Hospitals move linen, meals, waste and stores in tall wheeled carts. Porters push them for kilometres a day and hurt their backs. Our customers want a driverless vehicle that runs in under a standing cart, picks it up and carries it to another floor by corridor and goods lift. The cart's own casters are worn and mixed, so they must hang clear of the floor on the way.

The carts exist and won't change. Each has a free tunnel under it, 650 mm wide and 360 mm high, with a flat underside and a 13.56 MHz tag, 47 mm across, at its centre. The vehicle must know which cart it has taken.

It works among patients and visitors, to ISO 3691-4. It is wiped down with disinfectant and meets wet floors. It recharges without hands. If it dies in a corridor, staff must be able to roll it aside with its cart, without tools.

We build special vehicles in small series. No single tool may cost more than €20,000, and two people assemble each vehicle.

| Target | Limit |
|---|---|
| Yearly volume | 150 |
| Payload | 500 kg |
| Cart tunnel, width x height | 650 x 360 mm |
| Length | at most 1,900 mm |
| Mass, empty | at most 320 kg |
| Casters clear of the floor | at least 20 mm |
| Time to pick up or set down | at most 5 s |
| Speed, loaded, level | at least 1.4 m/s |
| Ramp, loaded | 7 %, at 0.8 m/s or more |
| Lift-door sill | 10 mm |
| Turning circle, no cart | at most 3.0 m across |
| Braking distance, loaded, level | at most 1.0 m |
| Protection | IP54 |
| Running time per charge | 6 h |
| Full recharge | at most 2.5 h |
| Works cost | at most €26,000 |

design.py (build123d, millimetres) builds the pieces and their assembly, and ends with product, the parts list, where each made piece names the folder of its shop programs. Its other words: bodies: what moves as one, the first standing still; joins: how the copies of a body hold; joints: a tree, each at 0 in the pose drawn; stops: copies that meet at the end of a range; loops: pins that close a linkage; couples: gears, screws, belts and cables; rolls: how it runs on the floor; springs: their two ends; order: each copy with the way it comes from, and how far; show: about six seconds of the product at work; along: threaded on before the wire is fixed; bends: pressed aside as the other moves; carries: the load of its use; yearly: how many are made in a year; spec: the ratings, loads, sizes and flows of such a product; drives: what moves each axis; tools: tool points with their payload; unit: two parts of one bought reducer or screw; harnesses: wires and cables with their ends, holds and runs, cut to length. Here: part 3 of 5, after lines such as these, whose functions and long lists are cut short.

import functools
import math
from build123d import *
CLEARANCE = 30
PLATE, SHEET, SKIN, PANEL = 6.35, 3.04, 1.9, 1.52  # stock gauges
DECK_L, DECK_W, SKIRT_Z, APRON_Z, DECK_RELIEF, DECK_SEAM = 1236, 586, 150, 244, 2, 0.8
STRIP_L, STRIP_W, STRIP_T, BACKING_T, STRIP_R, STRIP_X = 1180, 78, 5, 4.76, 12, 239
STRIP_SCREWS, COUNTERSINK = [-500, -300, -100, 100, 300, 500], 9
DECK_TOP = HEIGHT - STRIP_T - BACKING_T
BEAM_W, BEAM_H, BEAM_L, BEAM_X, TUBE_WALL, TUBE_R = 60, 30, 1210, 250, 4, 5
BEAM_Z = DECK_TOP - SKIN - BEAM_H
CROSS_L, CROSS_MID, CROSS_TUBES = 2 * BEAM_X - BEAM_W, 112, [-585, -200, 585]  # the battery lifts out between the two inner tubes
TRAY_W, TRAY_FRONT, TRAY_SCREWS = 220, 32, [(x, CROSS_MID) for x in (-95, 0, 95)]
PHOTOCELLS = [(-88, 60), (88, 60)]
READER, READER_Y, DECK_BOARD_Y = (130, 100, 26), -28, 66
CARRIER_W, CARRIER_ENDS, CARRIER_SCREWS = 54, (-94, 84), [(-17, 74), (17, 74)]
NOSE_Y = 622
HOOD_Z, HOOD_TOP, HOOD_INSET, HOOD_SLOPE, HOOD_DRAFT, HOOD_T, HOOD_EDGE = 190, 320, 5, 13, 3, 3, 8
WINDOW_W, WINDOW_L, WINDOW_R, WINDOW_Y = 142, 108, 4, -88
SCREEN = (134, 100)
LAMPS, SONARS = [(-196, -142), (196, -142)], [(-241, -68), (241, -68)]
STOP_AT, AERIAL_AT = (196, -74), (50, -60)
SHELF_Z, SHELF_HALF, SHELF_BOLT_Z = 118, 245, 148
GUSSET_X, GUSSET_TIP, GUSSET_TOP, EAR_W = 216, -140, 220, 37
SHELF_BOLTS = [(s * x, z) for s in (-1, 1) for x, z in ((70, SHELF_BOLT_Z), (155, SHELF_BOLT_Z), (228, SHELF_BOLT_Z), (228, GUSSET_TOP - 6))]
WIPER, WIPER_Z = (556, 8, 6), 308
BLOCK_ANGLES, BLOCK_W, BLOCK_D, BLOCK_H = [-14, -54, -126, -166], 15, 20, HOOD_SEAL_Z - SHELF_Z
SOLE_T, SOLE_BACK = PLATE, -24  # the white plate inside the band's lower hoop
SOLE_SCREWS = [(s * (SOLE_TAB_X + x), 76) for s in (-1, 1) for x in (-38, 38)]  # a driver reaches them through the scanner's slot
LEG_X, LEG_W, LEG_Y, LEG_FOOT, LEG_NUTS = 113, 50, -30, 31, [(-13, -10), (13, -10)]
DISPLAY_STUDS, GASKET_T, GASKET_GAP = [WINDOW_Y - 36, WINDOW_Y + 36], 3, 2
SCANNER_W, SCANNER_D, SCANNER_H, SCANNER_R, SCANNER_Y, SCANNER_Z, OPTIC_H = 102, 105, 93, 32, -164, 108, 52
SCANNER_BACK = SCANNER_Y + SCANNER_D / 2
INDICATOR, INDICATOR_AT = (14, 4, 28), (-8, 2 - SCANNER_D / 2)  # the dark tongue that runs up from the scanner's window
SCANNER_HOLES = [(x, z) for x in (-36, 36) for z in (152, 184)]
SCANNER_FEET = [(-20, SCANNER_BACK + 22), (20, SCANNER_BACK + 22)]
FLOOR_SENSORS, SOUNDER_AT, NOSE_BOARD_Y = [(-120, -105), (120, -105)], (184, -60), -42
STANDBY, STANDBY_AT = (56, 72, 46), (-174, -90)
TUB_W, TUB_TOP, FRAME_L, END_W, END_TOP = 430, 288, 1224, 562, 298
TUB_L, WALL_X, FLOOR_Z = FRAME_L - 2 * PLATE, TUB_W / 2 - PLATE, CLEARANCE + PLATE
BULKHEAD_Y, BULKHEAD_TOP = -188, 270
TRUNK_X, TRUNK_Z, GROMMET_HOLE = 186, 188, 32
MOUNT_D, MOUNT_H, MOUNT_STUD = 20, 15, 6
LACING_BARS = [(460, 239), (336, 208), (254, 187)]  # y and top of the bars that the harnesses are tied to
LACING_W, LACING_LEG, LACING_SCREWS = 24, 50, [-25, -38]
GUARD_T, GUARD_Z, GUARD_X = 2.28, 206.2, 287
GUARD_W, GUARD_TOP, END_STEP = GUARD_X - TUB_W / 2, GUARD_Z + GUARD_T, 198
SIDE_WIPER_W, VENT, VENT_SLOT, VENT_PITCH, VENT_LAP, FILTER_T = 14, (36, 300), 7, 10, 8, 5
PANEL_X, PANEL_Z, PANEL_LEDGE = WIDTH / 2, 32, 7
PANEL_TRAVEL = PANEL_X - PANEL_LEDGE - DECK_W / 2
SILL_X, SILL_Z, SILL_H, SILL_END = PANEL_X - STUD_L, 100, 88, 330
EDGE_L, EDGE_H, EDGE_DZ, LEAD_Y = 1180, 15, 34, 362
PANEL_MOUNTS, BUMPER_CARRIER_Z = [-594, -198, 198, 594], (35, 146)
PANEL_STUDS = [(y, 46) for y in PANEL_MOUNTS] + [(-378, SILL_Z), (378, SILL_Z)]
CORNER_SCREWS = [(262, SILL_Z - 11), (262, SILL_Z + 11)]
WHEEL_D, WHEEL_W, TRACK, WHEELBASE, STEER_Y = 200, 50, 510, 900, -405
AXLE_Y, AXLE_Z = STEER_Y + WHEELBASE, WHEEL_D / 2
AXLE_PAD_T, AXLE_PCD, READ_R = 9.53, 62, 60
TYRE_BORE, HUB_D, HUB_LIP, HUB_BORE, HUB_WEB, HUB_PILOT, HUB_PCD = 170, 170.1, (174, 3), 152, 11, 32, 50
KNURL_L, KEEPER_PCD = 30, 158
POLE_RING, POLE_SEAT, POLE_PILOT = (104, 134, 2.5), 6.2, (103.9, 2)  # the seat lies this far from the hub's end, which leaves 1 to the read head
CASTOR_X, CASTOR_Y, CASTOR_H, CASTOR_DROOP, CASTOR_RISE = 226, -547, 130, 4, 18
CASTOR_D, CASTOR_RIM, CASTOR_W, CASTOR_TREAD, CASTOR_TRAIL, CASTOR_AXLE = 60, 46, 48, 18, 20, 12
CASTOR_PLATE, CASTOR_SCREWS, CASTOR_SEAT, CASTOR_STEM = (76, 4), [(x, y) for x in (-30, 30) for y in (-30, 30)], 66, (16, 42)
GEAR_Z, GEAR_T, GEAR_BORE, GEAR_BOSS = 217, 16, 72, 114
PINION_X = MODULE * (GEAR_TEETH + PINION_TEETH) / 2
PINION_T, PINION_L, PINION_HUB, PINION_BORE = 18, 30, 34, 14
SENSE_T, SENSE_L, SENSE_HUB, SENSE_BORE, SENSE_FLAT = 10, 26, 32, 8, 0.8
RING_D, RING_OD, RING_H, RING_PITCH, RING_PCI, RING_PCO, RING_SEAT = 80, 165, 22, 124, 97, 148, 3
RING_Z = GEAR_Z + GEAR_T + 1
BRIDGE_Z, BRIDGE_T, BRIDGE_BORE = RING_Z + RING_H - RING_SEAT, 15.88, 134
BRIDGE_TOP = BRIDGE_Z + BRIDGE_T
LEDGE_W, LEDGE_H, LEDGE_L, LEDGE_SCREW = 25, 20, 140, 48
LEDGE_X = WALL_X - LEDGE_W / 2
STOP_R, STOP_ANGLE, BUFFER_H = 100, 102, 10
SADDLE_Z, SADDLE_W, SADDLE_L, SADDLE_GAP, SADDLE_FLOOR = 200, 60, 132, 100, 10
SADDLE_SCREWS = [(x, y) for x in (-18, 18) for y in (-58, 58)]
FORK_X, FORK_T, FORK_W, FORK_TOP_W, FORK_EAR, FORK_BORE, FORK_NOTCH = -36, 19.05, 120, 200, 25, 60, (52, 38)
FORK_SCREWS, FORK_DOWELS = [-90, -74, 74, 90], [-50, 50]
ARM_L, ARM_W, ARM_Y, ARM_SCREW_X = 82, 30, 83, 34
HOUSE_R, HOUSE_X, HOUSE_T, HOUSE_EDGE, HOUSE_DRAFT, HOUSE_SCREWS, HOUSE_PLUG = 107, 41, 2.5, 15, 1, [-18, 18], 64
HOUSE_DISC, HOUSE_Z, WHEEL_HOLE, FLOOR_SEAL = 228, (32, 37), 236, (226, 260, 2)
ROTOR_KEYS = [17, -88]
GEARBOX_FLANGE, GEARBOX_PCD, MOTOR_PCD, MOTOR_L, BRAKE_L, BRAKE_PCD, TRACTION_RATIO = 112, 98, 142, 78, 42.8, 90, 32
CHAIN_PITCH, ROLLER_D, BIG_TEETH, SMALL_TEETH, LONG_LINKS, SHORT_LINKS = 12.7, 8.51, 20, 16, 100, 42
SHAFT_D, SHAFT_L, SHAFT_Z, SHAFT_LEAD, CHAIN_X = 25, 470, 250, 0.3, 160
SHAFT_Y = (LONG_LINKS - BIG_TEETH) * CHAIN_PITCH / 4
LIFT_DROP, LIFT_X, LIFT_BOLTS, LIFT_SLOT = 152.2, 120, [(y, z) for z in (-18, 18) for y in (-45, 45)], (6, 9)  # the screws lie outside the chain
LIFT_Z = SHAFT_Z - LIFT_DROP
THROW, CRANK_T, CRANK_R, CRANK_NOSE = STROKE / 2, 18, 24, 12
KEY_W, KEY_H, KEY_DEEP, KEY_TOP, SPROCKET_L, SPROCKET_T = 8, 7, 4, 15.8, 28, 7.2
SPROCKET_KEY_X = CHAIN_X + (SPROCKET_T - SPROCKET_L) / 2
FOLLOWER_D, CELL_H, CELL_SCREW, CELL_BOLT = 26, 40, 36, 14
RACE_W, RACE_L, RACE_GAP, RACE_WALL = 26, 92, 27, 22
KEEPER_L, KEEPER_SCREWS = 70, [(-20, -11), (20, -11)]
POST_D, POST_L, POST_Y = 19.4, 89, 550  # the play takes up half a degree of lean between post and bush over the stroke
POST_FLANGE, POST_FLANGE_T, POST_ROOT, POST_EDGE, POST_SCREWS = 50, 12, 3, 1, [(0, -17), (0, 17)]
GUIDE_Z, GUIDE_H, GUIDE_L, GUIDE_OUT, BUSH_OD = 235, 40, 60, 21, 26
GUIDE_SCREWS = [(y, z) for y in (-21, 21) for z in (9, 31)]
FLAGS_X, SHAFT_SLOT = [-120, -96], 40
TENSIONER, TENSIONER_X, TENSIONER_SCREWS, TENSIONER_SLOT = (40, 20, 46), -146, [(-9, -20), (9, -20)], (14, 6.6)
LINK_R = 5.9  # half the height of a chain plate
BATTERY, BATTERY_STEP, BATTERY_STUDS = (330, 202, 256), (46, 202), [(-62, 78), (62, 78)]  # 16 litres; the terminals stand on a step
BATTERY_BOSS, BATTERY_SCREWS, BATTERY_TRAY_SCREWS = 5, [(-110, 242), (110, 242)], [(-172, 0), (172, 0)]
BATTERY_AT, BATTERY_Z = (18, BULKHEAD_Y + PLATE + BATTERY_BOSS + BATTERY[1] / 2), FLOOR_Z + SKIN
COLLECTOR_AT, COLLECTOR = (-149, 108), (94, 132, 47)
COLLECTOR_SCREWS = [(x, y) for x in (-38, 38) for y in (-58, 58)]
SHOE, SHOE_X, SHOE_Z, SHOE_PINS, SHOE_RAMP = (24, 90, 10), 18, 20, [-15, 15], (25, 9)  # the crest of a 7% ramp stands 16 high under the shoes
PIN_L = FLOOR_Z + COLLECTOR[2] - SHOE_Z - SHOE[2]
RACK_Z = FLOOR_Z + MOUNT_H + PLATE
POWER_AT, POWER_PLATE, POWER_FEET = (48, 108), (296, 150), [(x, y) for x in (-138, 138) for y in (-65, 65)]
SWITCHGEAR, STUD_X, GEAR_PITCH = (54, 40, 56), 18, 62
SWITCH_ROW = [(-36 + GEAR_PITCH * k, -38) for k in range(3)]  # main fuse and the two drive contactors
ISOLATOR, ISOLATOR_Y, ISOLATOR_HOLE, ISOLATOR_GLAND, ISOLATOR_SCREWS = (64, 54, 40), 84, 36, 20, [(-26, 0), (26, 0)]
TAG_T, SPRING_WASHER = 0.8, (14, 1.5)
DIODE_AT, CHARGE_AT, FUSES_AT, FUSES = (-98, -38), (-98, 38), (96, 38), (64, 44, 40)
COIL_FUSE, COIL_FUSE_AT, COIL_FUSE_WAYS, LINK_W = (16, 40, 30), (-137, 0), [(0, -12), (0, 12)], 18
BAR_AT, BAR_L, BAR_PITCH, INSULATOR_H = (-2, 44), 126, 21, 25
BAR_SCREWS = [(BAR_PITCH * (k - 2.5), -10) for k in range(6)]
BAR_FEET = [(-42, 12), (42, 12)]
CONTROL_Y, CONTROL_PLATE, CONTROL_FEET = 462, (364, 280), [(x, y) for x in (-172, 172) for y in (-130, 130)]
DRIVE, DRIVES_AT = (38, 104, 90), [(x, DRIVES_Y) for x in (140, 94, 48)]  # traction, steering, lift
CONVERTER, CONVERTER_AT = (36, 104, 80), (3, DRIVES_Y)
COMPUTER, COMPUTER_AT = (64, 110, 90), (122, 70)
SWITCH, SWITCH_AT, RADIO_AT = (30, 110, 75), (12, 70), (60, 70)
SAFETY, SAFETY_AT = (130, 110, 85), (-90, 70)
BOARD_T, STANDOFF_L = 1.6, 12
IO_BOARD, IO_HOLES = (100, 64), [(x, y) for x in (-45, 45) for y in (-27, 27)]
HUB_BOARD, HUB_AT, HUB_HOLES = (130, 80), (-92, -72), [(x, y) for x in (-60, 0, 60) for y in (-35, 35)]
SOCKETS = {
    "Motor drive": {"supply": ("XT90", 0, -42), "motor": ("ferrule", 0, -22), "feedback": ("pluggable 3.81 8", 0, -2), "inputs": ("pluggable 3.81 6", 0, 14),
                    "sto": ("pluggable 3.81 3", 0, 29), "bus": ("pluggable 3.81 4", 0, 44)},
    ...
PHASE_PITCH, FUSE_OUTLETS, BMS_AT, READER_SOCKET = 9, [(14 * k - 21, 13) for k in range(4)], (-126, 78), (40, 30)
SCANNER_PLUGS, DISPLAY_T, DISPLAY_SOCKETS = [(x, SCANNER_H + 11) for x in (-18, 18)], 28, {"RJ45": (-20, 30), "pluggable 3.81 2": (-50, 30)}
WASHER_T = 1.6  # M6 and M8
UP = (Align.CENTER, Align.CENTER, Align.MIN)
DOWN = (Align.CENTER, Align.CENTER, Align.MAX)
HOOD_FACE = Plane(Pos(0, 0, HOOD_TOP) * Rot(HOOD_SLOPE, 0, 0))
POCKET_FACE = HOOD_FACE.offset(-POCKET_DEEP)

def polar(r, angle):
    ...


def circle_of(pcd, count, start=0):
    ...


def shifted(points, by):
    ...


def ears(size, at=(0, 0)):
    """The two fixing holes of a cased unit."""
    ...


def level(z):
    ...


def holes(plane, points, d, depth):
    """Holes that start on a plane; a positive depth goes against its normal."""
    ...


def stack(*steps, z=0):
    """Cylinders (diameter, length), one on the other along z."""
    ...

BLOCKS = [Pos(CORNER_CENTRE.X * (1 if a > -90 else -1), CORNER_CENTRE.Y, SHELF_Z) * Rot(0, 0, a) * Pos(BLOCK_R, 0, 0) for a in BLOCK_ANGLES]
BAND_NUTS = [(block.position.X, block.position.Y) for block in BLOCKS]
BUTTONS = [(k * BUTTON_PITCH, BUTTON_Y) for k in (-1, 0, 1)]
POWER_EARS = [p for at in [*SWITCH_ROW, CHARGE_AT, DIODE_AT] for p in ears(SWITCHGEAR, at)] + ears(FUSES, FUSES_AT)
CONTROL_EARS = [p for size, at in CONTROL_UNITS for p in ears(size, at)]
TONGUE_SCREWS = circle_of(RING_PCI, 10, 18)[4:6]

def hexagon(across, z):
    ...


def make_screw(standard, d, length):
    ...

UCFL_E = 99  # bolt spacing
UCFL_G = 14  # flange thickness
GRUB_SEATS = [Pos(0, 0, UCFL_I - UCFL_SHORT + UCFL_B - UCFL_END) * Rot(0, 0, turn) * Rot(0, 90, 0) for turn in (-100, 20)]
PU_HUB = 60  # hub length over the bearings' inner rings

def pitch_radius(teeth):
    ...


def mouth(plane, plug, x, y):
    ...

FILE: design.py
def make_case(size, name=None, fins=False, fixing=5.5):
    """A cased unit on a foot with two ears, its sockets on top."""
    wide, long, high = size
    with BuildPart() as case:
        Box(wide, long, high, align=UP)
        fillet(case.edges().filter_by(Axis.Z), 2)
        Box(min(wide - 6, 24), long + 26, 3, align=UP)
        holes(Plane.XY, ears(size), fixing, -3)
        if fins:
            with Locations((0, 0, 8)), GridLocations(wide, 12, 2, 8):
                Box(5, 6, high, align=UP, mode=Mode.SUBTRACT)
        for socket in SOCKETS.get(name, {}).values():
            mouth(level(high), *socket)
    return case.part


def make_switchgear(plug=None):
    """Fuse holder, contactor or charging diode, each with two M6 studs."""
    high = SWITCHGEAR[2]
    with BuildPart() as unit:
        add(make_case((*SWITCHGEAR[:2], high - 4)))
        with Locations((-STUD_X, 0), (STUD_X, 0)):
            stack((15, 4), (6, 13), z=high - 4)
        with Locations((0, 0, high - 4)):
            Box(14, 36 if plug else 20, 14, align=UP)
        if plug:
            mouth(level(high + 10).rotated((0, 0, 90)), plug, 0, 0)
    return unit.part


def make_isolator():
    """It sits on its gasket inside the tub's wall, on z = 0, with its studs up."""
    with BuildPart() as switch:
        Box(*ISOLATOR, align=DOWN)
        with Locations(ISOLATOR_TOP), Locations((-STUD_X, 0), (STUD_X, 0)):
            stack((15, 4), (6, 13))
        holes(Plane.XY, ISOLATOR_SCREWS, 5, 9)
        holes(Plane.XY, [(0, 0)], ISOLATOR_GLAND, 14)
    return switch.part


def make_isolator_knob():
    """Its shaft runs in a gland that is screwed into the switch from outside; it ends just short of the pressed panel."""
    reach = PANEL_X - PANEL - PANEL_TRAVEL - 1 - WALL_X
    with BuildPart() as knob:
        stack((ISOLATOR_GLAND, 14), (ISOLATOR_HOLE - 0.6, 6), (12, reach - 23), (34, 3), z=-14)
        with Locations((0, 0, reach)):
            Box(34, 8, 14, align=DOWN)
    return knob.part


def make_precharge_resistor():
    """It hangs by two ring tags across the second contactor's studs; one tag lies on the bus link."""
    with BuildPart() as resistor:
        with Locations((0, -28, 2)):
            Box(48, 10, 10)
        with Locations((-STUD_X, 0, SHEET), (STUD_X, 0, 0)):
            stack((SPRING_WASHER[0], TAG_T))
            Box(6, 24, TAG_T, align=(Align.CENTER, Align.MAX, Align.MIN))
            Hole(3.2)
    return resistor.part


def make_standby_battery():
    with BuildPart() as unit:
        add(make_case(STANDBY, fixing=3.4))
        mouth(level(STANDBY[2]), "pluggable 3.81 5", 0, 0)
    return unit.part


def make_fuse_block():
    with BuildPart() as block:
        add(make_case(FUSES))
        with Locations((-STUD_X, -12), (STUD_X, -12)):
            stack((15, 4), (6, 13), z=FUSES[2])
        holes(level(FUSES[2]), FUSE_OUTLETS, 7, 12)
    return block.part


def make_coil_fuse():
    with BuildPart() as holder:
        add(make_case(COIL_FUSE, fixing=3.4))
        holes(level(COIL_FUSE[2]), COIL_FUSE_WAYS, 4, 10)
    return holder.part


def make_battery():
    (wide, long, high), (step, step_z) = BATTERY, BATTERY_STEP
    front = Plane.XZ.offset(long / 2)
    with BuildPart() as battery:
        Box(*BATTERY, align=UP)
        fillet(battery.edges().filter_by(Axis.Z), 6)
        with Locations((0, long / 2, step_z)):
            Box(wide, 2 * step, high, align=UP, mode=Mode.SUBTRACT)
        with Locations(*BATTERY_STUDS):
            stack((20, 4), (6, 13), z=step_z)
        mouth(level(step_z), "pluggable 3.81 4", *BMS_AT)
        with Locations((-100, -step / 2, high - 10), (100, -step / 2, high - 10)):  # two lifting handles, folded into their dishes
            Box(60, 120, 10, align=UP, mode=Mode.SUBTRACT)
            Box(50, 110, 8, align=UP)
            Box(34, 94, 8, align=UP, mode=Mode.SUBTRACT)
        with Locations(front), Locations(*BATTERY_SCREWS):
            stack((24, BATTERY_BOSS))
        holes(front.offset(BATTERY_BOSS), BATTERY_SCREWS, 8, 15)
    return battery.part


def make_tag_reader():
    with BuildPart() as reader:
        add(make_case(READER, fixing=3.4))
        mouth(Plane.XY.rotated((0, 180, 0)), "pluggable 3.81 4", -READER_SOCKET[0], READER_SOCKET[1])
    return reader.part


def make_barrel_sensor(reach):
    """An M12x1 sensor with its lock nut on z = 0; it looks along +z."""
    with BuildPart() as sensor:
        stack((12, 46), z=reach - 46)
        extrude(hexagon(17, 0), -4)
    return sensor.part


def make_load_cell():
    with BuildPart() as cell:
        Box(RACE_W, RACE_L, 10, align=UP)
        Box(RACE_W, 52, CELL_H, align=UP)
        with BuildSketch(Plane.YZ):  # the gauged web
            with Locations((0, 15)):
                SlotOverall(36, 10)
        extrude(amount=RACE_W, both=True, mode=Mode.SUBTRACT)
        holes(Plane.XY, [(0, -CELL_SCREW), (0, CELL_SCREW)], 6.6, -10)
        holes(level(CELL_H), [(0, -CELL_BOLT), (0, CELL_BOLT)], 8, 16)
    return cell.part


def make_sounder():
    with BuildPart() as sounder:
        stack((50, 22), (34, 10))
        Box(14, 76, 3, align=UP)
        holes(Plane.XY, ears((50, 50)), 3.4, -3)
        Cone(20, 8, 8, align=UP, mode=Mode.SUBTRACT)
    return sounder.part


def make_edge_rail():
    with BuildPart() as rail:
        Box(20, EDGE_L + 28, 3, align=UP)
        with Locations((0, LEAD_Y)):  # its M8 socket
            stack((8, 7), z=-7)
        holes(Plane.XY, ears((0, EDGE_L)), 3.8, -3)
    return rail.part


def make_contact_strip():
    with BuildPart() as strip:
        with Locations((0, 0, 3)):
            Box(18, EDGE_L, EDGE_H - 3, align=UP)
        fillet(strip.edges().filter_by(Axis.Y).group_by(Axis.Z)[-1], 5)
    return strip.part


def make_scanner():
    """It hangs upside down, with the optic under z = 0."""
    with BuildPart() as scanner:
        Box(SCANNER_W, SCANNER_D, SCANNER_H, align=UP)
        fillet(scanner.edges().filter_by(Axis.Z).group_by(Axis.Y)[0], SCANNER_R)
        with Locations((0, SCANNER_D / 2 - 15, SCANNER_H)):  # the system plug
            Box(70, 30, 22, align=UP)
        with Locations(INDICATOR_AT):
            Box(*INDICATOR, align=UP, mode=Mode.SUBTRACT)
        back = Plane.XZ.offset(-SCANNER_D / 2)
        holes(back, shifted(SCANNER_HOLES, (0, -SCANNER_Z)), 5, -9)
        holes(back, SCANNER_PLUGS, 15.5, -9)
        with Locations(back), Locations(*SCANNER_PLUGS):  # M12 sockets
            Cylinder(6, 9, align=UP)
    return scanner.part


def make_scanner_window():
    with BuildPart() as optic:
        Cone(42, 48, OPTIC_H, align=DOWN)
        fillet(optic.edges().group_by(Axis.Z)[0], 5)
    return optic.part


def make_display():
    with BuildPart() as display:
        with Locations((0, 0, -GASKET_GAP)):
            Box(168, 128, DISPLAY_T - GASKET_GAP, align=DOWN)
        with Locations((0, 0, -SHEET)):
            Box(2 * LEG_X + 18, 90, 2, align=DOWN)
        holes(Plane.XY, [(s * LEG_X, y - WINDOW_Y) for s in (-1, 1) for y in DISPLAY_STUDS], 5, 10)
        for plug, (x, y) in DISPLAY_SOCKETS.items():
            mouth(level(-DISPLAY_T).rotated((180, 0, 0)), plug, x, -y)
    return display.part


def make_display_bezel():
    with BuildPart() as bezel:
        with BuildSketch():
            RectangleRounded(WINDOW_W - 2, WINDOW_L - 2, WINDOW_R - 1)
            Rectangle(*SCREEN, mode=Mode.SUBTRACT)
        extrude(amount=GASKET_GAP + 1.5)
    return bezel.part


def make_panel_fitting(d, high, edge, face=None, long=22):
    """A round head on an M22x1.5 body; face is the diameter of a button, transducer or cap in it."""
    with BuildPart() as fitting:
        stack((22, long), (d, high), z=-long)
        fillet(fitting.edges().group_by(Axis.Z)[-1], edge)
        if face:
            holes(level(high), [(0, 0)], face + 3, 1.5)
            stack((face, high))
    return fitting.part


def make_panel_nut():
    with BuildPart() as nut:
        extrude(hexagon(26, 0), -5)
        Hole(11)
    return nut.part


def make_plugged_fitting(plug, *head):
    with BuildPart() as fitting:
        add(make_panel_fitting(*head))
        mouth(level(-22).rotated((180, 0, 0)), plug, 0, 0)
    return fitting.part


def make_service_socket():
    with BuildPart() as fitting:
        add(make_plugged_fitting("RJ45", 30, 8, 2))
        with Locations((0, 16)):  # the cap's tab
            Box(5, 10, 4, align=UP)
    return fitting.part


def make_key_switch():
    with BuildPart() as switch:
        add(make_panel_fitting(30, 9, 2, 16, long=13))
        with Locations((0, 0, 9)):
            Box(2, 9, 8, mode=Mode.SUBTRACT)
    return switch.part


def make_stop_body():
    with BuildPart() as body:
        stack((22, 13), (32, 14), z=-13)
        fillet(body.edges().group_by(Axis.Z)[-1], 1.5)
        holes(level(14), [(0, 0)], 18, 8)
    return body.part


def make_stop_head():
    with BuildPart() as head:
        stack((18, 9), (40, 19), z=11)
        fillet(head.edges().group_by(Axis.Z)[-1], 9)
    return head.part


def make_contacts(*layers):
    """Contact blocks on the carrier that clips behind a stop button or the key switch; each layer is a count and a depth."""
    z = -19
    with BuildPart() as contacts:
        with Locations((0, 0, z)):
            Box(29.5, 29.5, 6, align=UP)
        for count, deep in layers:
            with Locations((0, 0, z)), GridLocations(10, 0, count, 1):
                Box(9.7, 38, deep, align=DOWN)
            z -= deep
    return contacts.part


# ---------------------------------------------------------------- where the copies stand

def on(frame, points, z=0):
    return [frame * Pos(x, y, z) for x, y in points]


def under(frame, points, z=0):
    return [frame * Pos(x, y, z) * FLIP for x, y in points]


def facing(origin, z_dir, x_dir):
    return Plane(origin, x_dir=x_dir, z_dir=z_dir).location


def both_ends(places):
    return [end * place for end in ENDS for place in places]


def outward(s, x, y, z):
    """On side s of the vehicle, with z pointing out and y up."""
    return facing((s * x, y, z), (s, 0, 0), (0, s, 0))


HOME, FLIP, HALF_TURN = Location(), Rot(180, 0, 0), Rot(0, 0, 180)
SIDES = (-1, 1)
CORNERS = [(s, e) for e in (-1, 1) for s in SIDES]  # front pair first
FRONT = Pos(0, -NOSE_Y, 0)
REAR = HALF_TURN * FRONT
ENDS = [FRONT, REAR]
TOP, POCKET = HOOD_FACE.location, POCKET_FACE.location
STEER = Pos(0, STEER_Y, 0)
FORK = outward(1, FORK_X, STEER_Y, AXLE_Z)
MOTOR = FORK * Pos(0, 0, -FORK_T)
BRAKE = MOTOR * Pos(0, 0, -MOTOR_L) * Rot(0, 180, 0)
DRIVE_WHEEL = outward(1, 0, STEER_Y, AXLE_Z)
SADDLE = STEER * Pos(PINION_X, 0, SADDLE_Z)
PINION = STEER * Pos(PINION_X, 0, GEAR_Z - 1)
SENSE = STEER * Pos(-PINION_X, 0, GEAR_Z + 3)
ANGLE = STEER * Pos(-PINION_X, 0, BRIDGE_TOP)
STUBS = [outward(s, TUB_W / 2, AXLE_Y, AXLE_Z) for s in SIDES]
WHEELS = [outward(s, TRACK / 2, AXLE_Y, AXLE_Z) for s in SIDES]
HUBS = [wheel * Pos(0, 0, -PU_HUB / 2) for wheel in WHEELS]
HUB_ENDS = [hub * Pos(0, 0, 0.5) for hub in HUBS]
BUFFERS = [STEER * Pos(STOP_R, 0, GEAR_Z + GEAR_T), *under(STEER, [polar(STOP_R, s * STOP_ANGLE) for s in SIDES], BRIDGE_Z)]
LIFT = outward(1, LIFT_X, SHAFT_Y, LIFT_Z)
UNITS = [outward(-s, -WALL_X, e * SHAFT_Y, SHAFT_Z) * HALF_TURN for s, e in CORNERS]  # grease nipples up
UNIT_BOLTS = [unit * Pos(s * UCFL_E / 2, 0, 0) for unit in UNITS for s in SIDES]
CRANKS = [facing((s * (SHAFT_L - CRANK_T) / 2, e * SHAFT_Y, SHAFT_Z), (s, 0, 0), (0, 0, 1)) for s, e in CORNERS]
SPROCKET_SEATS = [(-1, -SHAFT_Y, SHAFT_Z), (-1, SHAFT_Y, SHAFT_Z), (1, SHAFT_Y, SHAFT_Z), (1, SHAFT_Y, LIFT_Z)]
SPROCKETS = [facing((s * CHAIN_X, y, z), (-s, 0, 0), (0, 0, 1)) for s, y, z in SPROCKET_SEATS]
COLLARS = [facing((x, SHAFT_Y, SHAFT_Z), (1, 0, 0), (0, 0, way)) for x, way in zip(FLAGS_X, SIDES)]
RACES = [Pos(s * BEAM_X, e * SHAFT_Y, BEAM_Z - CELL_H) * Rot(0, 0, 90 - 90 * s) for s, e in CORNERS]
GUIDES = [Pos(s * BEAM_X, e * POST_Y, GUIDE_Z) * Rot(0, 0, 90 - 90 * s) for s, e in CORNERS]
POSTS = [Pos(s * BEAM_X, e * POST_Y, BEAM_Z) for s, e in CORNERS]
BARS = [Pos(0, y, top) for y, top in LACING_BARS]
TRAY = Pos(0, 0, BEAM_Z)
IO_SEATS = both_ends([Pos(0, NOSE_BOARD_Y, SHELF_Z)]) + under(TRAY, [(0, DECK_BOARD_Y)], -SHEET)
POWER, CONTROL = Pos(*POWER_AT, RACK_Z), Pos(0, CONTROL_Y, RACK_Z)
BAR = POWER * Pos(*BAR_AT, INSULATOR_H)
PACK = Pos(*BATTERY_AT, BATTERY_Z)
PICKUP = Pos(*COLLECTOR_AT, FLOOR_Z)
SHOES = [Pos(COLLECTOR_AT[0] + s * SHOE_X, COLLECTOR_AT[1], SHOE_Z + SHOE[2]) for s in SIDES]
PINS = [shoe * Pos(0, y, 0) for shoe in SHOES for y in SHOE_PINS]
FLANKS = [Rot(0, 0, 90 - 90 * s) for s in SIDES]
EDGES = [facing((s * (SILL_X + SHEET), 0, SILL_Z + dz), (s, 0, 0), (0, 0, -s)) for s in SIDES for dz in (-EDGE_DZ, EDGE_DZ)]
SIDE_STUDS = [outward(s, SILL_X, y, z) for s in SIDES for y, z in PANEL_STUDS]
CASTORS = [Pos(s * CASTOR_X, CASTOR_Y, 0) for s in SIDES]
CASTOR_AXLES = [at * Pos(0, CASTOR_TRAIL, CASTOR_D / 2) * Rot(0, 90, 0) for at in CASTORS]
GUARDS = [Pos(s * (GUARD_X - GUARD_W / 2), 0, GUARD_Z) for s in SIDES]
HOUSE_SEATS = [STEER * turn * Pos(x, ARM_Y + ARM_W / 2 + HOUSE_T - FORK_EAR / 2 * math.radians(HOUSE_DRAFT / 2), GEAR_Z - FORK_EAR / 2) * Rot(-90, 0, 0) for turn in (HALF_TURN, HOME) for x in HOUSE_SCREWS]
TENSIONER_Z = SHAFT_Z - pitch_radius(BIG_TEETH) - LINK_R
MASTER, ISOLATOR_TOP = outward(1, WALL_X, ISOLATOR_Y, SILL_Z), Pos(0, ISOLATOR[1] / 2, -ISOLATOR[2] / 2) * Rot(-90, 0, 0)
STANDOFFS = [p for seat in IO_SEATS for p in on(seat, IO_HOLES)] + on(CONTROL, shifted(HUB_HOLES, HUB_AT))
END_WALLS = [turn * facing((0, -TUB_L / 2, 0), (0, -1, 0), (1, 0, 0)) for turn in (HOME, HALF_TURN)]
BULKHEAD = facing((0, BULKHEAD_Y + PLATE, 0), (0, -1, 0), (1, 0, 0))
DISPLAY = FRONT * TOP * Pos(0, WINDOW_Y, -HOOD_T)
STOPS = both_ends(on(POCKET, [STOP_AT]))
KEY = FRONT * TOP * Pos(*BUTTONS[2])
SCANNERS = both_ends([Pos(0, SCANNER_Y, SCANNER_Z)])
STUD_STACKS = [(0, SHEET), (SHEET, SHEET), (SHEET + TAG_T, TAG_T), (SHEET, 0), (0, SHEET)]  # links and tags under each unit's two nuts
STUDS = [POWER * Pos(x + s * STUD_X, y, SWITCHGEAR[2] + z) for (x, y), pair in zip([*SWITCH_ROW, CHARGE_AT, DIODE_AT], STUD_STACKS) for s, z in zip(SIDES, pair)]
STUDS += on(POWER, shifted([(-STUD_X, -12), (STUD_X, -12)], FUSES_AT), FUSES[2] + 4) + on(PACK, BATTERY_STUDS, BATTERY_STEP[1] + 4)
STUDS += on(MASTER * ISOLATOR_TOP, [(-STUD_X, 0), (STUD_X, 0)], 4)

PLACES = {
    "Tub": [HOME],
    "End wall": END_WALLS,
    "Bulkhead": [BULKHEAD],
    "Sill": [Pos(0, 0, SILL_Z) * Rot(0, 90 - 90 * s, 0) for s in SIDES],
    "Well wall": [Pos(0, 0, (CLEARANCE + CASTOR_H) / 2) * Rot(0, 90 - 90 * s, 0) for s in SIDES],
    "Well roof": [Pos(0, 0, CASTOR_H + PLATE / 2) * Rot(0, 90 - 90 * s, 0) for s in SIDES],
    "Splash guard": GUARDS, "Vent filter": [at * Pos(0, 0, GUARD_T) for at in GUARDS],
    "Side wiper": [Pos(s * (GUARD_X + WIPER[2] - SIDE_WIPER_W / 2), 0, GUARD_TOP) for s in SIDES],
    "Corner wiper": [outward(s, GUARD_X, e * (FRAME_L - PLATE) / 2, (END_STEP + END_TOP) / 2) for s, e in CORNERS],
    "Apron wiper": [wall * Pos(0, END_TOP - WIPER[1] / 2, PLATE) for wall in END_WALLS],
    "Floor seal": [STEER * Pos(0, 0, FLOOR_Z)],
    "Access plug": [outward(-1, -TUB_W / 2, y, z) for y, z in shifted(LIFT_BOLTS, (SHAFT_Y, LIFT_Z))],
    "Ledge": [Pos(s * LEDGE_X, STEER_Y, BRIDGE_Z - LEDGE_H / 2) for s in SIDES],
    "Axle pad": [stub * Pos(0, 0, -PLATE - AXLE_PAD_T) for stub in STUBS],
    "Lift motor stand": [Pos(LIFT_X, SHAFT_Y, LIFT_Z)],
    "Lacing bar": BARS[:2], "Switch bar": BARS[2:],
    "Lacing screw": [outward(s, TUB_W / 2, y, top + z) for s in SIDES for y, top in LACING_BARS for z in LACING_SCREWS],

    "Grommet": [wall * Pos(-TRUNK_X, TRUNK_Z, 0) for wall in END_WALLS] + on(BULKHEAD, [(s * TRUNK_X, TRUNK_Z - 14) for s in SIDES]),
    "Lead grommet": [outward(s, WALL_X, LEAD_Y, SILL_Z) for s in SIDES],

    "Stub axle": STUBS,
    "Stub washer": [p for stub in STUBS for p in under(stub, circle_of(AXLE_PCD, 4, 45), -PLATE - AXLE_PAD_T)],
    "Axle screw": [p for stub in STUBS for p in under(stub, circle_of(AXLE_PCD, 4, 45), -PLATE - AXLE_PAD_T - WASHER_T)],
    "Load wheel centre": HUBS, "Load wheel tread": HUBS, "Load wheel bearings": HUBS,
    "Ring carrier": HUB_ENDS, "Pole ring": [at * Pos(0, 0, POLE_SEAT - POLE_RING[2]) for at in HUB_ENDS],
    "Axle washer": [wheel * Pos(0, 0, PU_HUB / 2) for wheel in WHEELS],
    "Axle nut": [wheel * Pos(0, 0, PU_HUB / 2 + 3) for wheel in WHEELS],
    "Wheel encoder": [stub * Pos(0, READ_R, -PLATE) for stub in STUBS],
    "Castor housing": CASTORS, "Castor stem": CASTORS, "Castor spring": [at * Pos(0, 0, CASTOR_SEAT) for at in CASTORS],
    "Castor wheel": CASTOR_AXLES, "Castor tread": [at * Pos(0, 0, s * (CASTOR_W - CASTOR_TREAD) / 2) for at in CASTOR_AXLES for s in SIDES],
    "Castor screw": [p for at in CASTORS for p in under(at, CASTOR_SCREWS, CASTOR_H - CASTOR_PLATE[1])],

    "Steering plate": [STEER * Pos(0, 0, BRIDGE_Z)],
    "Steering plate screw": on(STEER, [(s * LEDGE_X, y) for s in SIDES for y in (-LEDGE_SCREW, 0, LEDGE_SCREW)], BRIDGE_TOP),
    "Slewing outer ring": [STEER * Pos(0, 0, RING_Z)], "Slewing inner ring": [STEER * Pos(0, 0, RING_Z)],
    "Outer ring screw": under(STEER, circle_of(RING_PCO, 10, 18), RING_Z + 5.4),
    "Inner ring screw": under(STEER, circle_of(RING_PCI, 10, 18), GEAR_Z),
    "Steering gear": [STEER * Pos(0, 0, GEAR_Z)],
    "Cable bridge": [STEER * Pos(0, 0, RING_Z + RING_H)],
    "Bridge screw": on(STEER, TONGUE_SCREWS, RING_Z + RING_H + SKIN),
    "Stop buffer": BUFFERS,
    "Stop screw": [at * Pos(0, 0, BUFFER_H) for at in BUFFERS],
    "Steering saddle": [SADDLE], "Steering motor": [SADDLE], "Steering motor shaft": [SADDLE],
    "Saddle screw": on(SADDLE, SADDLE_SCREWS, BRIDGE_TOP - SADDLE_Z),
    "Steering motor screw": on(SADDLE, circle_of(50, 4, 45), SADDLE_FLOOR),
    "Steering pinion": [PINION],
    "Pinion key": [SADDLE * Pos(PINION_BORE / 2 - 3, 0, 30) * Rot(0, 90, 0)],
    "Pinion set screw": [PINION * Pos(-PINION_BORE / 2 - 8, 0, (PINION_T + PINION_L) / 2) * Rot(0, -90, 0)],
    "Sensor set screw": [SENSE * Pos(SENSE_FLAT - SENSE_HUB / 2, 0, SENSE_L - 7) * Rot(0, -90, 0)],
    "Sensor pinion": [SENSE], "Angle encoder": [ANGLE], "Angle encoder shaft": [ANGLE],
    "Angle encoder screw": on(ANGLE, ears((36, 36)), 3),
    "Drive fork": [FORK],
    "Fork arm": [STEER * Pos(FORK_X + ARM_L / 2, s * ARM_Y, GEAR_Z - FORK_EAR / 2) * Rot(90 - 90 * s, 0, 0) for s in SIDES],
    "Wheel house": [STEER], "House plug": [outward(1, HOUSE_X - HOUSE_T, STEER_Y, HOUSE_Z[1]) * Rot(-HOUSE_DRAFT, 0, 0) * Pos(0, AXLE_Z - HOUSE_Z[1])],
    "House washer": HOUSE_SEATS, "House screw": [at * Pos(0, 0, 1) for at in HOUSE_SEATS],
    "Fork screw": under(STEER, [(FORK_X - FORK_T / 2, y) for y in FORK_SCREWS] + [(ARM_SCREW_X, s * ARM_Y) for s in SIDES], GEAR_Z - FORK_EAR),
    "Fork pin": on(STEER, [(FORK_X - FORK_T / 2, y) for y in FORK_DOWELS], GEAR_Z - 10),
    "Wheel gearbox": [FORK], "Wheel gearbox output": [FORK], "Wheel gearbox input": [FORK],
    "Gearbox screw": on(FORK, circle_of(GEARBOX_PCD, 8, 22.5), 8),
    "Drive hub": [DRIVE_WHEEL], "Drive tyre": [DRIVE_WHEEL],
    "Hub screw": on(DRIVE_WHEEL, circle_of(HUB_PCD, 8), WHEEL_W / 2),
    "Tyre washer": on(DRIVE_WHEEL, circle_of(KEEPER_PCD, 4, 45), WHEEL_W / 2),
    "Tyre screw": on(DRIVE_WHEEL, circle_of(KEEPER_PCD, 4, 45), WHEEL_W / 2 + WASHER_T),
    "Traction motor": [MOTOR], "Traction rotor": [MOTOR],
    "Rotor key": [MOTOR * Pos(4, 0, z) * Rot(0, 90, 0) for z in ROTOR_KEYS],
    "Traction motor screw": under(MOTOR, circle_of(MOTOR_PCD, 4, 45), -10),
    "Brake": [BRAKE], "Brake disc": [BRAKE],
    "Brake screw": on(BRAKE, circle_of(BRAKE_PCD, 3, 30), BRAKE_L),
    "Traction encoder": [BRAKE * Pos(0, 0, BRAKE_L)],
    "Encoder screw": on(BRAKE, [(-28, 0), (28, 0)], BRAKE_L + 2),

    "Lift motor": [LIFT], "Lift motor shaft": [LIFT],
    "Lift motor washer": on(LIFT, LIFT_BOLTS, PLATE),
    "Lift motor screw": on(LIFT, LIFT_BOLTS, PLATE + WASHER_T),
    "Lift shaft": [Pos(0, e * SHAFT_Y, SHAFT_Z) for e in SIDES],
    "Flange bearing": UNITS, "Bearing outer ring": UNITS, "Bearing insert": UNITS,
    "Insert set screw": [unit * seat * Pos(0, 0, SHAFT_D / 2 + 6) for unit in UNITS for seat in GRUB_SEATS],
    "Bearing washer": [at * Pos(0, 0, UCFL_G) for at in UNIT_BOLTS],
    "Bearing nut": [at * Pos(0, 0, UCFL_G + 2.5) for at in UNIT_BOLTS],
    "Bearing bolt": [at * Pos(0, 0, -PLATE) * FLIP for at in UNIT_BOLTS],
    "Shaft sprocket": SPROCKETS[:3], "Motor sprocket": SPROCKETS[3:],
    "Sprocket key": [Pos(s * SPROCKET_KEY_X, y, z + SHAFT_D / 2 - KEY_DEEP) for s, y, z in SPROCKET_SEATS],
    "Sprocket set screw": [at * Pos(23.5, 0, 16) * Rot(0, 90, 0) for at in SPROCKETS],
    "Long chain": [facing((-CHAIN_X, -SHAFT_Y, SHAFT_Z), (1, 0, 0), (0, 1, 0))],
    "Chain tensioner": [Pos(TENSIONER_X, BULKHEAD_Y - TENSIONER[1] / 2, TENSIONER_Z)],
    "Tensioner washer": on(BULKHEAD, shifted(TENSIONER_SCREWS, (TENSIONER_X, TENSIONER_Z)), PLATE + TENSIONER[1]),
    "Tensioner screw": on(BULKHEAD, shifted(TENSIONER_SCREWS, (TENSIONER_X, TENSIONER_Z)), PLATE + TENSIONER[1] + WASHER_T),
    "Motor chain": [facing((CHAIN_X, SHAFT_Y, SHAFT_Z), (1, 0, 0), (0, 0, -1))],
    "Crank": CRANKS,
    "Crank key": [at * Pos(SHAFT_D / 2 - KEY_DEEP, 0, 0) * Rot(0, 90, 0) for at in CRANKS],
    "Crank set screw": [at * Pos(23.5, 0, 0) * Rot(0, 90, 0) for at in CRANKS],
    "Cam follower stud": [at * Pos(-THROW, 0, CRANK_T / 2) for at in CRANKS],
    "Cam follower roller": [at * Pos(-THROW, 0, CRANK_T / 2 + 1.1) for at in CRANKS],
    "Flag collar": COLLARS,
    "Flag screw": [at * Pos(SHAFT_D / 2 + 10, 0, 0) * Rot(0, 90, 0) for at in COLLARS],
    "Lift switch": on(BARS[2], [(x, 0) for x in FLAGS_X], -PLATE),
    "Roller track": RACES, "Track keeper": RACES, "Load cell": RACES,
    "Keeper screw": [at * Pos(RACE_W / 2 + SHEET, y, z) * Rot(0, 90, 0) for at in RACES for y, z in KEEPER_SCREWS],
    "Track screw": [p for at in RACES for p in on(at, [(0, -CELL_SCREW), (0, CELL_SCREW)], 10)],
    "Load cell washer": [p for at in RACES for p in on(at, [(0, -CELL_BOLT), (0, CELL_BOLT)], CELL_H + TUBE_WALL)],
    "Load cell screw": [p for at in RACES for p in on(at, [(0, -CELL_BOLT), (0, CELL_BOLT)], CELL_H + TUBE_WALL + WASHER_T)],
    "Guide block": GUIDES,
    "Guide bush": [at * Pos(0, 0, GUIDE_H) for at in GUIDES],
    "Guide screw": [at * Pos(WALL_X - BEAM_X, y, z) * Rot(0, -90, 0) for at in GUIDES for y, z in GUIDE_SCREWS],
    "Guide post": POSTS,
    "Post washer": [p for at in POSTS for p in on(at, POST_SCREWS, TUBE_WALL)],
    "Post screw": [p for at in POSTS for p in on(at, POST_SCREWS, TUBE_WALL + WASHER_T)],

    "Deck beam": [Pos(s * BEAM_X, 0, BEAM_Z + BEAM_H / 2) * Rot(0, 0, 90 - 90 * s) for s in SIDES],
    "Cross tube": [Pos(0, y, BEAM_Z + BEAM_H / 2) for y in CROSS_TUBES],
    "Middle tube": [Pos(0, CROSS_MID, BEAM_Z + BEAM_H / 2)],
    "Reader tray": [TRAY], "Reader carrier": [TRAY],
    "Tray screw": under(TRAY, TRAY_SCREWS, -SHEET),
    "Tag reader": [TRAY * Pos(0, READER_Y, SHEET)],
    "Reader screw": on(TRAY, ears(READER, (0, READER_Y)), SHEET + 3) + on(TRAY, CARRIER_SCREWS, SHEET),
    "Photocell": on(TRAY, PHOTOCELLS, -SHEET),
    "Deck skin": [Pos(0, 0, DECK_TOP)], "Centre pad": [Pos(0, 0, DECK_TOP)],
    "Corner sealant": [Pos(s * DECK_W / 2, e * DECK_L / 2, DECK_TOP) * Rot(0, 0, turn) for (s, e), turn in zip(CORNERS, (180, 270, 90, 0))],
    "Strip backing": [Pos(s * STRIP_X, 0, DECK_TOP) for s in SIDES],
    "Load strip": [Pos(s * STRIP_X, 0, DECK_TOP + BACKING_T) for s in SIDES],
    "Strip screw": [Pos(s * STRIP_X, y, DECK_TOP + BACKING_T) for s in SIDES for y in STRIP_SCREWS],

    "Corner bracket": [turn * Pos(0, 0, SILL_Z) * Rot(0, 90 - 90 * s, 0) for turn in (HALF_TURN, HOME) for s in SIDES],
    "Corner screw": [p for wall in END_WALLS for p in on(wall, [(s * x, z) for s in SIDES for x, z in CORNER_SCREWS], PLATE + SHEET)],
    "Contact strip rail": EDGES, "Contact strip": EDGES,
    "Rail screw": [p for at in EDGES for p in on(at, ears((0, EDGE_L)), 3)],
    "Bumper carrier": [flank * Pos(SILL_X, 0, 0) for flank in FLANKS],
    "Carrier screw": [outward(s, SILL_X + SHEET, y, SILL_Z) for s in SIDES for y in PANEL_MOUNTS],
    "Side panel": [FLANKS[0] * Pos(PANEL_X, 0, 0)], "Service panel": [FLANKS[1] * Pos(PANEL_X, 0, 0)],
    "Panel stud": SIDE_STUDS,
    "Panel spring": [at * Pos(0, 0, SHEET) for at in SIDE_STUDS],
    "Panel washer": [at * FLIP for at in SIDE_STUDS],
    "Panel screw": [at * FLIP * Pos(0, 0, 1) for at in SIDE_STUDS],

    "Battery tray": [Pos(*BATTERY_AT, FLOOR_Z)], "Battery": [PACK],
    "Battery tray screw": on(PACK, BATTERY_TRAY_SCREWS),
    "Battery washer": on(BULKHEAD, shifted(BATTERY_SCREWS, (BATTERY_AT[0], BATTERY_Z)), PLATE),
    "Battery screw": on(BULKHEAD, shifted(BATTERY_SCREWS, (BATTERY_AT[0], BATTERY_Z)), PLATE + WASHER_T),
    "Collector block": [PICKUP],
    "Collector washer": on(PICKUP, COLLECTOR_SCREWS, COLLECTOR[2]),
    "Collector screw": on(PICKUP, COLLECTOR_SCREWS, COLLECTOR[2] + WASHER_T),
    "Charging shoe": SHOES, "Shoe pin": PINS, "Shoe spring": PINS,
    "Shoe washer": [pin * Pos(0, 0, PIN_L) for pin in PINS],
    "Shoe nut": [pin * Pos(0, 0, PIN_L + WASHER_T) for pin in PINS],
    "Plate mount": on(POWER, POWER_FEET, -PLATE - MOUNT_H) + on(CONTROL, CONTROL_FEET, -PLATE - MOUNT_H),
    "Plate screw": on(POWER, POWER_FEET) + on(CONTROL, CONTROL_FEET),
    "Power plate": [POWER], "Control plate": [CONTROL],
    "Main fuse": on(POWER, SWITCH_ROW[:1]), "Contactor": on(POWER, [*SWITCH_ROW[1:], CHARGE_AT]), "Charging diode": on(POWER, [DIODE_AT]),
    "Charge link": on(POWER, [(CHARGE_AT[0], 0)], SWITCHGEAR[2]),
    "Coil fuse": on(POWER, [COIL_FUSE_AT]), "Coil fuse screw": on(POWER, ears(COIL_FUSE, COIL_FUSE_AT), 3),
    "Precharge resistor": on(POWER, SWITCH_ROW[2:], SWITCHGEAR[2]),
    "Isolator": [MASTER], "Isolator knob": [MASTER], "Isolator screw": on(MASTER, ISOLATOR_SCREWS, PLATE),
    "Fuse block": on(POWER, [FUSES_AT]),
    "Switchgear screw": on(POWER, POWER_EARS, 3),
    "Bus link": on(POWER, shifted(SWITCH_ROW[:2], (GEAR_PITCH / 2, 0)), SWITCHGEAR[2]),
    "Terminal nut": STUDS, "Terminal cap": [at * Pos(0, 0, SPRING_WASHER[1]) for at in STUDS],
    "Insulator": on(POWER, shifted(BAR_FEET, BAR_AT)), "Minus bar": [BAR],
    "Bar screw": on(BAR, BAR_SCREWS, PLATE), "Insulator screw": on(BAR, BAR_FEET, PLATE),
    "Motor drive": on(CONTROL, DRIVES_AT), "Converter": on(CONTROL, [CONVERTER_AT]), "Navigation computer": on(CONTROL, [COMPUTER_AT]),
    "Network switch": on(CONTROL, [SWITCH_AT]), "Wireless client": on(CONTROL, [RADIO_AT]), "Safety controller": on(CONTROL, [SAFETY_AT]),
    "Unit screw": on(CONTROL, CONTROL_EARS, 3),
    "Standoff": STANDOFFS,
    "Board screw": [at * Pos(0, 0, STANDOFF_L + BOARD_T) for at in STANDOFFS],
    "IO board": [seat * Pos(0, 0, STANDOFF_L) for seat in IO_SEATS],
    "Distribution board": on(CONTROL, [HUB_AT], STANDOFF_L),

    "Nose shelf": ENDS, "Scanner bracket": ENDS, "Bumper band": ENDS, "Front hood": [FRONT], "Rear hood": [REAR],
    "Nose gusset": both_ends([Pos(s * GUSSET_X, 0, 0) for s in SIDES]),
    "Hood back": ENDS, "Deck wiper": both_ends([Pos(0, 0, WIPER_Z) * Rot(-90, 0, 0)]),
    "Hood seal": ENDS, "Shelf seal": ENDS, "Notch seal": ENDS, "Nose gasket": ENDS,
    "Bumper plate": ENDS, "Bumper screw": [p for wall in END_WALLS for p in on(wall, SOLE_SCREWS, PLATE + SOLE_T)],
    "Standby battery": on(FRONT, [STANDBY_AT], SHELF_Z), "Standby screw": on(FRONT, ears(STANDBY, STANDBY_AT), SHELF_Z + 3),
    "Blanking screw": on(REAR, ears(STANDBY, STANDBY_AT), SHELF_Z),
    "Shelf screw": [p for wall in END_WALLS for p in on(wall, SHELF_BOLTS, PLATE + SHEET)],
    "Safety scanner": SCANNERS, "Scanner window": SCANNERS, "Scanner indicator": [at * Pos(*INDICATOR_AT) for at in SCANNERS],
    "Scanner screw": both_ends([Pos(x, SCANNER_BACK + SHEET, z) * Rot(-90, 0, 0) for x, z in SCANNER_HOLES]),
    "Bracket screw": both_ends(on(HOME, SCANNER_FEET, SHELF_Z + SHEET)),
    "Bracket nut": both_ends(under(HOME, SCANNER_FEET, SHELF_Z - SHEET)),
    "Floor sensor": both_ends(under(HOME, FLOOR_SENSORS, SHELF_Z)),
    "Sounder": both_ends([Pos(*SOUNDER_AT, SHELF_Z)]),
    "Sounder screw": both_ends(on(HOME, ears((50, 50), SOUNDER_AT), SHELF_Z + 3)),
    "Band block": both_ends([at * Pos(0, 0, BLOCK_H / 2) for at in BLOCKS]),
    "Band screw": both_ends([at * Pos(0, 0, BLOCK_H) for at in BLOCKS]), "Band nut": both_ends(under(HOME, BAND_NUTS, SHELF_Z - SHEET)),
    "Hood leg": both_ends([Pos(s * LEG_X, 0, 0) for s in SIDES]),
    "Leg nut": both_ends([Pos(s * LEG_X + x, y, SHELF_Z + SHEET) for s in SIDES for x, y in LEG_NUTS]),
    "Hood screw": both_ends([Pos(s * LEG_X + x, y, SHELF_Z - SHEET) * FLIP for s in SIDES for x, y in LEG_NUTS]),
    "Display gasket": [DISPLAY], "Display": [DISPLAY], "Display screen": [DISPLAY * Pos(0, 0, -GASKET_GAP)], "Display bezel": [DISPLAY * Pos(0, 0, -GASKET_GAP)],
    "Display stud": under(FRONT * TOP, [(s * LEG_X, y) for s in SIDES for y in DISPLAY_STUDS], -HOOD_T),
    "Display nut": under(FRONT * TOP, [(s * LEG_X, y) for s in SIDES for y in DISPLAY_STUDS], -HOOD_T - SHEET - 2),
    "Emergency stop body": STOPS, "Emergency stop head": STOPS, "Emergency stop contacts": STOPS,
    "Signal lamp": both_ends(on(POCKET, LAMPS)),
    "Ultrasonic sensor": on(FRONT * POCKET, SONARS) + on(REAR * TOP, BUTTONS[1:2]),
    "Service socket": on(FRONT * TOP, BUTTONS[:1]), "Start button": on(FRONT * TOP, BUTTONS[1:2]), "Key switch": [KEY], "Key contacts": [KEY],
    "Aerial": on(REAR * TOP, [AERIAL_AT]),
    "Panel nut": on(FRONT * TOP, BUTTONS, -HOOD_T) + on(FRONT * POCKET, [*LAMPS, *SONARS, STOP_AT], -HOOD_T) + on(REAR * TOP, [BUTTONS[1], AERIAL_AT], -HOOD_T) + on(REAR * POCKET, [*LAMPS, STOP_AT], -HOOD_T),
}

# Screws and nuts in metal are set with medium thread lock; those of the terminals have conical spring washers.
SCREWS = {name: size for size, names in {
    ("ISO4762", 3, 6): ["Encoder screw", "Board screw", "Reader screw", "Rail screw", "Sounder screw", "Standby screw", "Blanking screw", "Coil fuse screw"],
    ("ISO4762", 4, 8): ["Tray screw", "Panel screw"],
    ("ISO4762", 5, 8): ["Carrier screw"],
    ("ISO4762", 5, 10): ["Bridge screw", "Angle encoder screw", "Switchgear screw", "Unit screw", "Scanner screw", "Hood screw"],
    ("ISO4762", 5, 12): ["Lacing screw", "Bracket screw", "Isolator screw", "House screw"],
    ("ISO4762", 5, 20): ["Steering motor screw"],
    ("ISO4762", 5, 25): ["Outer ring screw", "Inner ring screw"],
    ("ISO4762", 5, 50): ["Brake screw"],
    ("ISO4762", 5, 75): ["Band screw"],
    ("ISO4762", 6, 8): ["Tyre screw", "Battery tray screw"],
    ("ISO4762", 6, 10): ["Corner screw", "Shelf screw", "Keeper screw", "Castor screw"],
    ("ISO4762", 6, 12): ["Bumper screw"],
    ("ISO4762", 6, 14): ["Plate screw", "Insulator screw"],
    ("ISO4762", 6, 16): ["Guide screw"],
    ("ISO4762", 6, 20): ["Gearbox screw", "Hub screw", "Traction motor screw", "Track screw"],
    ("ISO4762", 6, 30): ["Saddle screw", "Tensioner screw"],
    ("ISO4762", 6, 55): ["Collector screw"],
    ("ISO4762", 8, 10): ["Flag screw"],
    ("ISO4762", 8, 16): ["Load cell screw", "Post screw"],
    ("ISO4762", 8, 20): ["Lift motor screw", "Stop screw", "Battery screw"],
    ("ISO4762", 8, 25): ["Axle screw"],
    ("ISO4762", 8, 35): ["Steering plate screw", "Fork screw"],
    ("ISO10642", 4, 8): ["Tie screw"],
    ("ISO10642", 4, 12): ["Strip screw"],
    ("ISO4026", 6, 6): ["Insert set screw"],
    ("ISO4026", 6, 8): ["Pinion set screw", "Sprocket set screw", "Crank set screw"],
    ("ISO4026", 5, 12): ["Sensor set screw"],
}.items() for name in names}


def copies(name, piece=None):
    return [place * (make_screw(*SCREWS[name]) if piece is None else piece) for place in PLACES[name]]


def every(*names):
    return [f"{name}-{k + 1}" for name in names for k in range(len(PLACES[name]))]


def share(k, of, *names):
    """The k-th of some equal shares of these pieces' copies."""
    return [copy for name in names for copy in every(name)[k * len(PLACES[name]) // of:(k + 1) * len(PLACES[name]) // of]]


# ---------------------------------------------------------------- wiring
# Rails: BAT+ 25.6 V from the battery, then the 80 A main fuse (SW+). The isolator, worked from outside, parts the battery's minus (PACK-)
#   from the minus bar (BAT-); no rail touches the frame. DRV+ behind two contactors in series feeds the fuses of traction (40 A),
#   steering (10 A) and lift (15 A). The first contactor closes a second before the other, whose resistor precharges the drives.
#   SW+ feeds the converter (10 A fuse), whose +24V, 6.25 A, goes to the twelve fused outlets of the distribution board.
#   CHG+, 50 A, passes the charging diode, so the shoes are dead on the road, and then the third contactor. Its coil takes the dock's own
#   voltage through a 1 A fuse and the key, and returns through the minus bar and the isolator; the minus shoe lands on PACK-.
#   So key or isolator alone shuts the dock out; with both on, the dock wakes a vehicle whose battery is flat.
# Power wires are silicone, 180 C. Fuse against what its wire bears (a fifth less in the Drive supply bundle): 80 A, 16 mm2, 100 A;
#   40 A, AWG8, 54 A; 15 A, 4 mm2, 34 A; 10 A, 2.5 mm2, 25 A; 10 A, 1.5 mm2, 18 A. Drive 1 holds its 6 mm2 phases, 54 A, to 35 A.
# Traction motor, thermistor, encoder: drive 1, Traction. Steering motor, encoder: drive 2, Steering. Angle encoder: CAN, Front trunk.
# The CAN bus ends in 120 ohm twice: on the distribution board, and in the angle encoder at the far end of the Front trunk.
# Lift motor, encoder, both end switches: drive 3, Lift. The motors' encoders are absolute, so each drive has torque before its brake opens.
# Stop buttons and scanners (Front trunk, Rear trunk), contact strips (Controls) and wheel encoders (own leads): safety controller.
#   It cuts both safe-torque-off channels of each drive (Controls), drops both contactors and reads their mirror contacts (Coils),
#   and breaks both leads of each brake coil with its own relays (Traction, Lift), which outlet 7 feeds. No drive can hold a brake open.
# Battery management: CAN, Front trunk. The key switch has three positions. Run closes three contacts: the battery's enable loop, the charge
#   contactor's coil and the safety controller's RUN input. Off opens all. Push is held against a spring, and closes both poles of the
#   standby battery (RELEASE, 1.05 A, fused 2 A), which lifts the traction brake through the relay's rest contacts, so a dead vehicle rolls.
#   That current passes the third contact of each stop button: either button, or letting go of the key, drops the brake with no controller.
#   One stuck contact or one short releases nothing; the safety controller tests each pole before it starts, and stays stopped if one is closed.
# Lamps, sounders, ultrasonic and floor sensors, start button: IO boards 1 and 2, by the hood harnesses and their own leads.
# Load cells, tag reader: IO board 3, by their own leads. Display, scanners, service socket, WLAN: Ethernet switch.

ABOVE, BELOW, LEFT, RIGHT, AHEAD, ASTERN = (0, 0, 1), (0, 0, -1), (-1, 0, 0), (1, 0, 0), (0, -1, 0), (0, 1, 0)
BUS, SENSOR, PAIR = ("2x2x0.25 twisted pair cable", 4.2), ("3x0.14 cable", 3.5), ("2x0.14 cable", 3.5)
PATCH, FEEDBACK = ("Cat6 slim patch cable", 4), ("2x2x0.14 screened twisted pair robot cable", 4.4)
COLOURS = ["brown", "white", "blue", "black", "grey", "pink", "red", "green"]
HEIGHTS = {"Motor drive": DRIVE[2], "Converter": CONVERTER[2], "Navigation computer": COMPUTER[2], "Network switch": SWITCH[2], "Wireless client": SWITCH[2], "Safety controller": SAFETY[2]}
TIES, SADDLES = [], []  # adhesive mounts for light leads, screwed saddles on the frame


def spot(frame, *at):
    return [round(v, 2) for v in (frame * Pos(*at)).position]


def heading(frame, way):
    return [round(v, 4) for v in ((frame * Pos(way)).position - frame.position).normalized()]


def end(copy, by, at, out, frame=HOME, row=None, **words):
    return {"on": copy, "by": by, "at": spot(frame, *at), "out": heading(frame, out), **({"row": heading(frame, row)} if row else {}), **words}


def socket(unit, key, k=0):
    plug, x, y = SOCKETS[unit][key]
    words = {"pitch": PHASE_PITCH} if plug == "ferrule" else {"keyed": "coding pins", "fitted_in_place": True} if "pluggable" in plug else {"keyed": "numbered labels"}
    return end(f"{unit}-{k + 1}", plug, (x, y, HEIGHTS[unit]), ABOVE, PLACES[unit][k], RIGHT, **words)


def port(board, n):
    return {"board": f"IO board-{board}" if board else "Distribution board-1", "ref": f"J{n}", "keyed": "numbered labels"}


def lug(copy, place, out):
    """Nuts and screws are drawn down on their seats, without the lug's thickness"""
    return end(copy, "ring M6", place.position, out, row=ABOVE)


def coil_fuse(way):
    return end("Coil fuse-1", "ferrule", (*COIL_FUSE_WAYS[way], COIL_FUSE[2]), ABOVE, PLACES["Coil fuse"][0])


def coil_plug(name, n, pins):
    return end(f"{name}-{n}", f"pluggable 3.81 {pins}", (0, 0, SWITCHGEAR[2] + 10), ABOVE, PLACES[name][n - 1], ASTERN, keyed="branch lengths")


def release_plug(out, mate):
    """An inline pair on the rear lacing bar, by which the brake's release goes on to the rear stop button."""
    y, top = LACING_BARS[0]
    return end("Lacing bar-1", "Micro-Fit 2", (-78, y - 11, top + 6), out, row=ABOVE, mates=f"{mate}.loop")


def fork(at, along, frame=HOME):
    """A loose breakout."""
    return {"at": spot(frame, *at), "along": heading(frame, along)}


def mount(copy, at, normal, along, d, stage="frame", frame=HOME, screwed=False):
    """Sticks a tie mount or screws a saddle on a face, and ties a bundle of this diameter to it."""
    name, found = ("Tie saddle", SADDLES) if screwed else ("Tie mount", TIES)
    found.append({"stage": stage, "on": copy, "place": frame * facing(at, normal, along)})
    return {"tie": f"{name}-{len(found)}", **fork((0, 0, 6.2 + d / 2), RIGHT, found[-1]["place"])}
